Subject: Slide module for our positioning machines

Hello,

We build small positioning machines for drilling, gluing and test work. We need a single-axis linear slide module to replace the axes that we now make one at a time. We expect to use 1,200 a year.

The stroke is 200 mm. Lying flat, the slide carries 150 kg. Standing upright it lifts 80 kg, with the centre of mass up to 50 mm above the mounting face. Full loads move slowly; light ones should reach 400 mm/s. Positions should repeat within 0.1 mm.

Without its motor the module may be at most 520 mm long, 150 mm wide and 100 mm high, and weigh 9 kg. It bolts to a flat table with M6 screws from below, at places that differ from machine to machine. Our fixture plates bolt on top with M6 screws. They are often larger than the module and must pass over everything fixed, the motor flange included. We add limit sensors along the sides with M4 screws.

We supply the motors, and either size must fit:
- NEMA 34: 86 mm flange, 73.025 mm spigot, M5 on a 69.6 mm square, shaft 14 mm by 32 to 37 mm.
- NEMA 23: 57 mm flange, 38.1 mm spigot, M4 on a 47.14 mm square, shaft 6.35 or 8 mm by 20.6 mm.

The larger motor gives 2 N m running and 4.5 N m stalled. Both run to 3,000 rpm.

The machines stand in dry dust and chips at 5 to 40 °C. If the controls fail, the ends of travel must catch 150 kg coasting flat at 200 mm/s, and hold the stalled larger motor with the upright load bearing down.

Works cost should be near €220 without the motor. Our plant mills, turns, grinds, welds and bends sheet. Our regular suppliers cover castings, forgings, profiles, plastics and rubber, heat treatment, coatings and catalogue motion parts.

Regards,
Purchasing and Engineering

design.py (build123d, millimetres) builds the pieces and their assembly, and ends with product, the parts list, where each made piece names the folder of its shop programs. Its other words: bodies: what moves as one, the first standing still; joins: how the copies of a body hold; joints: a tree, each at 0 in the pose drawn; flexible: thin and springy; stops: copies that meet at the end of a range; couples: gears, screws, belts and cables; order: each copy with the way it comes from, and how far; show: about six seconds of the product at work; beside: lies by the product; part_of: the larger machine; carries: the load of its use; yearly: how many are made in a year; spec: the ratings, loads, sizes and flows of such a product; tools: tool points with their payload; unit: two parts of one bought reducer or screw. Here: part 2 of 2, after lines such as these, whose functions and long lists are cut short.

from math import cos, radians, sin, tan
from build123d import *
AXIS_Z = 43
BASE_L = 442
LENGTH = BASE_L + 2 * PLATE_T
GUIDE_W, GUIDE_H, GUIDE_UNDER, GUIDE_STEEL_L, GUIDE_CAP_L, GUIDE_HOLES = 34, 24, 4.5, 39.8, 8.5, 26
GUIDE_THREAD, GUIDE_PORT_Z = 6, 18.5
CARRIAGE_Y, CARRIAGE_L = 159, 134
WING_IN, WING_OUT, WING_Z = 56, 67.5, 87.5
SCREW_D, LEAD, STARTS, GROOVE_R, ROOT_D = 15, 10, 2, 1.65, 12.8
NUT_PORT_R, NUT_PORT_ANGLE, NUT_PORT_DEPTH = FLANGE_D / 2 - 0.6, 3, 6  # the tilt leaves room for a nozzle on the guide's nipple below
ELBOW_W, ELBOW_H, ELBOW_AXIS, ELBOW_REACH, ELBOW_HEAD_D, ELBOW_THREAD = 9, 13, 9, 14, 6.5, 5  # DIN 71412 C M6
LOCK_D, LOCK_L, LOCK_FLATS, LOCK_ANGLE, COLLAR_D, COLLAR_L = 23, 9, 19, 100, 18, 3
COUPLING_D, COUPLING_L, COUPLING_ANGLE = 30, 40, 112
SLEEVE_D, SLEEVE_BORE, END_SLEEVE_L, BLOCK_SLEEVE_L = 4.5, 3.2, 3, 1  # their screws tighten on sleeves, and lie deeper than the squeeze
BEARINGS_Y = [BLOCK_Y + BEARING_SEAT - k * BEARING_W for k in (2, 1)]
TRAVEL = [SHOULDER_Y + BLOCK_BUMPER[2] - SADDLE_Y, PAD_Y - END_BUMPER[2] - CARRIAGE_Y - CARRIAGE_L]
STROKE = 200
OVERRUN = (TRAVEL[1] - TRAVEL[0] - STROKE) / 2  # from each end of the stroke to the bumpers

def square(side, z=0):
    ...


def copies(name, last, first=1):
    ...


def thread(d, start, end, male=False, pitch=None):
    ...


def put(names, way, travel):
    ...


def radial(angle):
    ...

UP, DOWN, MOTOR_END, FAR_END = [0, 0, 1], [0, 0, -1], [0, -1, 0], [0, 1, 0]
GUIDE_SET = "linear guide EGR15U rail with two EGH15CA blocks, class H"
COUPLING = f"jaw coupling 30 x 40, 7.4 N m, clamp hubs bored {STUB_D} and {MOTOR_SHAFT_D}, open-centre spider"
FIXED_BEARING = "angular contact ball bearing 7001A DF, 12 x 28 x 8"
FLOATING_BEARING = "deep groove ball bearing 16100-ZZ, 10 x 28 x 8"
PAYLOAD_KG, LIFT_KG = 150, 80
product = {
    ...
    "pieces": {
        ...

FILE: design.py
        "Spider": {"bought": COUPLING, "material": "TPU", "finish": "#d8383c plastic"},
        "Guide rail": {"bought": GUIDE_SET, "material": "steel", "finish": "steel", "grams": 425},
        "Guide block": {"bought": GUIDE_SET, "material": "steel", "finish": "steel", "grams": 140,
                        "threads": [thread(4, (x, y, GUIDE_H), (x, y, GUIDE_H - GUIDE_THREAD)) for x, y in square(GUIDE_HOLES)]},
        "Guide end cap": {"bought": GUIDE_SET, "material": "acetal (POM)", "finish": "black plastic", "grams": 5,
                          "threads": [thread(4, (0, GUIDE_CAP_L, GUIDE_PORT_Z), (0, GUIDE_CAP_L - 5.5, GUIDE_PORT_Z))]},
        "Guide nipple": {"bought": "grease nipple M4", "material": "steel", "finish": "blackened steel", "threads": [thread(4, (0, 0, 0), (0, 0, -4), True)]},
        "Nut nipple": {"bought": "grease nipple DIN 71412 C M6, 90 degrees", "material": "steel", "finish": "zinc steel",
                       "threads": [thread(6, (0, 0, 0), (0, 0, -ELBOW_THREAD), True)]},
        "Grease plug": {"bought": "rubber blanking plug for a 12 mm hole", "material": "rubber NBR", "finish": "black rubber"},
        "Fixed bearing outer ring": {"bought": FIXED_BEARING, "material": "steel", "finish": "steel", "grams": 15},
        "Fixed bearing inner ring": {"bought": FIXED_BEARING, "material": "steel", "finish": "steel", "grams": 6},
        "Floating bearing outer ring": {"bought": FLOATING_BEARING, "material": "steel", "finish": "steel", "grams": 17},
        "Floating bearing inner ring": {"bought": FLOATING_BEARING, "material": "steel", "finish": "steel", "grams": 6},
        "Shaft seal": {"bought": "shaft seal 16 x 22 x 3", "material": "rubber NBR", "finish": "black rubber"},
        "Circlip": {"bought": "circlip DIN 471 10 x 1", "material": "spring steel", "finish": "blackened steel", "flexible": True},
        "Dowel": {"bought": "ISO2338 4x12"},
        "Sensor nut": {"bought": "square nut DIN 562 M4", "material": "steel", "finish": "zinc steel"},
        "Mounting nut": {"bought": "square nut DIN 557 M6", "material": "steel", "finish": "zinc steel"},
        "Plate screw": {"bought": "ISO4762 M5x20", "finish": "stainless steel"},
        "Rail screw": {"bought": "ISO4762 M4x16", "finish": "stainless steel"},
        "Block screw": {"bought": "ISO4762 M5x30", "finish": "stainless steel"},
        "Carriage screw": {"bought": "ISO4762 M5x12", "finish": "stainless steel"},
        "Wall screw": {"bought": "ISO4762 M3x16", "finish": "stainless steel"},
        "Cap screw": {"bought": "small pan head cross-recess screw GB/T 823 M4x12", "material": "steel", "finish": "stainless steel",
                      "threads": [thread(4, (0, 0, 0), (0, 0, -12), True)]},
        "Short sleeve": {"bought": f"spacer sleeve 4.5 x 3.2 x {BLOCK_SLEEVE_L}", "material": "brass", "finish": "brass"},
        "Long sleeve": {"bought": f"spacer sleeve 4.5 x 3.2 x {END_SLEEVE_L}", "material": "brass", "finish": "brass"},
        "Block bumper screw": {"bought": "ISO7380 M3x8", "finish": "blackened steel"},
        "End bumper screw": {"bought": "ISO7380 M3x10", "finish": "blackened steel"},
        "Clamp screw": {"bought": "ISO4762 M4x12", "finish": "blackened steel"},
        "Set screw": {"bought": "ISO4026 M4x4", "finish": "blackened steel"},
        "Inner guide screw": {"bought": "ISO4762 M4x20"},
        "Outer guide screw": {"bought": "ISO7380 M4x8"},
        "Flange screw": {"bought": "extra-low head socket screw M5x20", "material": "steel", "finish": "blackened steel",
                         "threads": [thread(5, (0, 0, 0), (0, 0, -20), True)]},
        "Cover screw": {"bought": "countersunk cross-recess screw ISO 7046 M3x20", "material": "steel", "finish": "stainless steel",
                        "threads": [thread(3, (0, 0, -1.5), (0, 0, -20), True)]},
    },
    "bodies": {
        "frame": ["Base-1"],
        "carriage": ["Carriage-1", "Saddle-1", "Ball nut-1", "Nut nipple-1", *copies("Carriage screw", 6), *copies("Flange screw", 4),
                     *copies("Guide block", 4), *copies("Guide end cap", 8), *copies("Guide nipple", 4),
                     *copies("Inner guide screw", 8), *copies("Outer guide screw", 8)],
        "screw": ["Ball screw-1", *copies("Spacer", 2), *copies("Fixed bearing inner ring", 2), "Floating bearing inner ring-1", "Circlip-1",
                  "Lock nut-1", "Lock pad-1", "Set screw-1", "Screw hub-1", "Spider-1", "Motor hub-1", *copies("Clamp screw", 2)],
    },
    # Tightening, N m: lock nut 10, M5 4.3, flange and clamp screws 3, M4 2, wall screws 0.9, other M3 0.6;
    # but 0.8 for the bearing cap's screws and the set screw.
    "joins": [
        ["Screw hub-1", "Ball screw-1", "clamp"],
        ["Spider-1", "Screw hub-1", "press"],  # pushed in by hand; its legs carry the torque between the jaws
        ["Motor hub-1", "Spider-1", "press"],  # in use the motor's shaft carries this hub, which traps the spider
        ["Shaft seal-1", "Bearing cap-1", "press"],
        ["Shaft seal-2", "Bearing block-1", "press"],
        ["Grease plug-1", "End plate-1", "press"],
        *[[name, "Base-1", "press"] for name in copies("Dowel", 6)],
        *[[name, "Base-1", "rests"] for name in copies("Sensor nut", 4) + copies("Mounting nut", 6)],  # loose in their slots, shut in by the plates
    ],
    # A bare axis, with no drive or electrics of its own: a motor on the motor plate turns the motor hub.
    # Lifting 80 kg takes 1.4 N m there, or 1.7 while speeding up at 1 m/s2; 3000 rpm give 500 mm/s.
    # The screw runs backward under load, so an upright axis needs a motor with a brake.
    # The nut is greased through the end plate; the guide blocks with the cover off, by a slim nozzle along the rails.
    # Under a fitted load the cover draws out endwise, once the end plate is off; that is centred anew as it goes back on.
    "joints": [
        {"name": "slide", "type": "slide", "on": "frame", "moves": "carriage", "at": [0, CARRIAGE_Y + CARRIAGE_L / 2, AXIS_Z], "axis": FAR_END, "range": TRAVEL},
        {"name": "screw", "type": "hinge", "on": "frame", "moves": "screw", "at": [0, BEARINGS_Y[1], AXIS_Z], "axis": FAR_END},
    ],
    "couples": [{"follows": "screw", "drive": "slide", "ratio": -360 / LEAD, "between": ["Ball screw-1", "Ball nut-1"], "unit": True}],
    "stops": [
        {"joint": "slide", "at": TRAVEL[0], "between": ["Saddle-1", "Block bumper-1"]},
        {"joint": "slide", "at": TRAVEL[1], "between": ["Carriage-1", "End bumper-1"]},
    ],
    "tools": [{"on": "Carriage-1", "at": [0, CARRIAGE_Y + CARRIAGE_L / 2, WING_Z], "payload_kg": PAYLOAD_KG}],
    "carries": [{"on": ["Carriage-1"], "newtons": round(9.81 * PAYLOAD_KG)}],
    "part_of": "positioning machine, which brings the motor, its driver, the limit sensors and the guard",
    "beside": ["Cover-1", *copies("Cover screw", 4)],
    "order": [
        {"put": ["Base-1"]},
        put(copies("Dowel", 2), UP, 20),
        put(copies("Dowel", 4, 3), MOTOR_END, 20),
        put(copies("Dowel", 6, 5), FAR_END, 20),
        put(copies("Guide rail", 2), UP, 20),
        put(copies("Rail screw", 12), UP, 30),
        {"group": "fixed support", "steps": [
            {"put": ["Bearing block-1"]},
            put("Shaft seal-2", MOTOR_END, 30),
            # Both bearings are open, and are packed a third full of No. 2 lithium grease before they go in
            put(["Fixed bearing outer ring-2", "Fixed bearing inner ring-2"], MOTOR_END, 30),
            put(["Fixed bearing outer ring-1", "Fixed bearing inner ring-1"], MOTOR_END, 30),
            {"group": "cap", "steps": [{"put": ["Bearing cap-1"]}, put("Shaft seal-1", FAR_END, 10)]},
            put("@cap", MOTOR_END, 10),
            put(copies("Cap screw", 4), MOTOR_END, 15),
            put("Spacer-1", MOTOR_END, 15),
            put("Spacer-2", FAR_END, 15),
            put(copies("Block bumper", 2), FAR_END, 10),
            put(copies("Short sleeve", 2), FAR_END, 15),
            put(copies("Block bumper screw", 2), FAR_END, 20),
        ]},
        put("@fixed support", UP, 30),
        put(copies("Block screw", 4), UP, 60),
        {"group": "slider", "steps": [
            {"put": ["Saddle-1"]},
            *[put([f"Guide block-{k}", *copies("Guide end cap", 2 * k, 2 * k - 1)], DOWN, 30) for k in range(1, 5)],
            put(copies("Inner guide screw", 8) + copies("Outer guide screw", 8), UP, 35),
            put(copies("Guide nipple", 2), FAR_END, 15),
            put(copies("Guide nipple", 4, 3), MOTOR_END, 15),
            {"group": "ball screw", "steps": [
                {"put": ["Ball screw-1", "Ball nut-1"]},
                put("Nut nipple-1", radial(NUT_PORT_ANGLE), 15),
                put(["Floating bearing outer ring-1", "Floating bearing inner ring-1"], FAR_END, 20),
                put("Circlip-1", FAR_END, 10),
            ]},
            put("@ball screw", FAR_END, 260),
            put(copies("Flange screw", 4), FAR_END, 30),  # to their full torque, since the seat centres the nut
        ]},
        put("@slider", FAR_END, BASE_L),  # the rails push the blocks' transport keepers out
        # The right rail is tightened from above as the slider is run to and fro, while the walls are still off
        put("Lock nut-1", MOTOR_END, 70),
        put("Lock pad-1", radial(LOCK_ANGLE), 30),
        put("Set screw-1", radial(LOCK_ANGLE), 30),
        put(["Screw hub-1", "Spider-1", "Motor hub-1"], MOTOR_END, 60),
        put("Clamp screw-1", radial(COUPLING_ANGLE - 90), 25),
        put("Clamp screw-2", radial(COUPLING_ANGLE), 25),
        put(copies("Side wall", 2), FAR_END, LENGTH),
        put(copies("Wall screw", 12), DOWN, 30),
        put(copies("Sensor nut", 4) + copies("Mounting nut", 6), FAR_END, BASE_L),
        {"group": "far end", "steps": [
            {"put": ["End plate-1"]},
            put(copies("End bumper", 2), MOTOR_END, 10),
            put(copies("Long sleeve", 2), MOTOR_END, 15),
            put(copies("End bumper screw", 2), MOTOR_END, 20),
            put("Grease plug-1", FAR_END, 10),
        ]},
        put("@far end", FAR_END, 30),
        put(copies("Plate screw", 8, 5), FAR_END, 30),  # tightened with the slider at the far end of its stroke, where the nut centres the bearing
        put("Motor plate-1", MOTOR_END, 20),
        put(copies("Plate screw", 4), MOTOR_END, 30),
        put("Carriage-1", UP, 40),
        put(copies("Carriage screw", 6), UP, 30),
        put("Cover-1", UP, 30),
        put(copies("Cover screw", 2), MOTOR_END, 15),
        put(copies("Cover screw", 4, 3), FAR_END, 15),
    ],
    "show": [
        {"move": {"slide": TRAVEL[1] - OVERRUN}, "seconds": 2},
        {"move": {"slide": TRAVEL[0] + OVERRUN}, "seconds": 2.8},
        {"move": {"slide": 0}, "seconds": 1.2},
    ],
    "spec": {
        "grams": 7300,
        "mates": [["Motor plate-1", "NEMA 23"], ["Motor plate-1", "NEMA 34"]],
        "work": [{"drive": "screw", "by": "motor", "out": "slide", "travel": STROKE, "newtons": round(9.81 * LIFT_KG), "rated": 2000}],  # what a NEMA 34 stepper gives while running
        "loads": [{"on": "Carriage-1", "newtons": round(9.81 * LIFT_KG), "way": MOTOR_END}],
    },
}
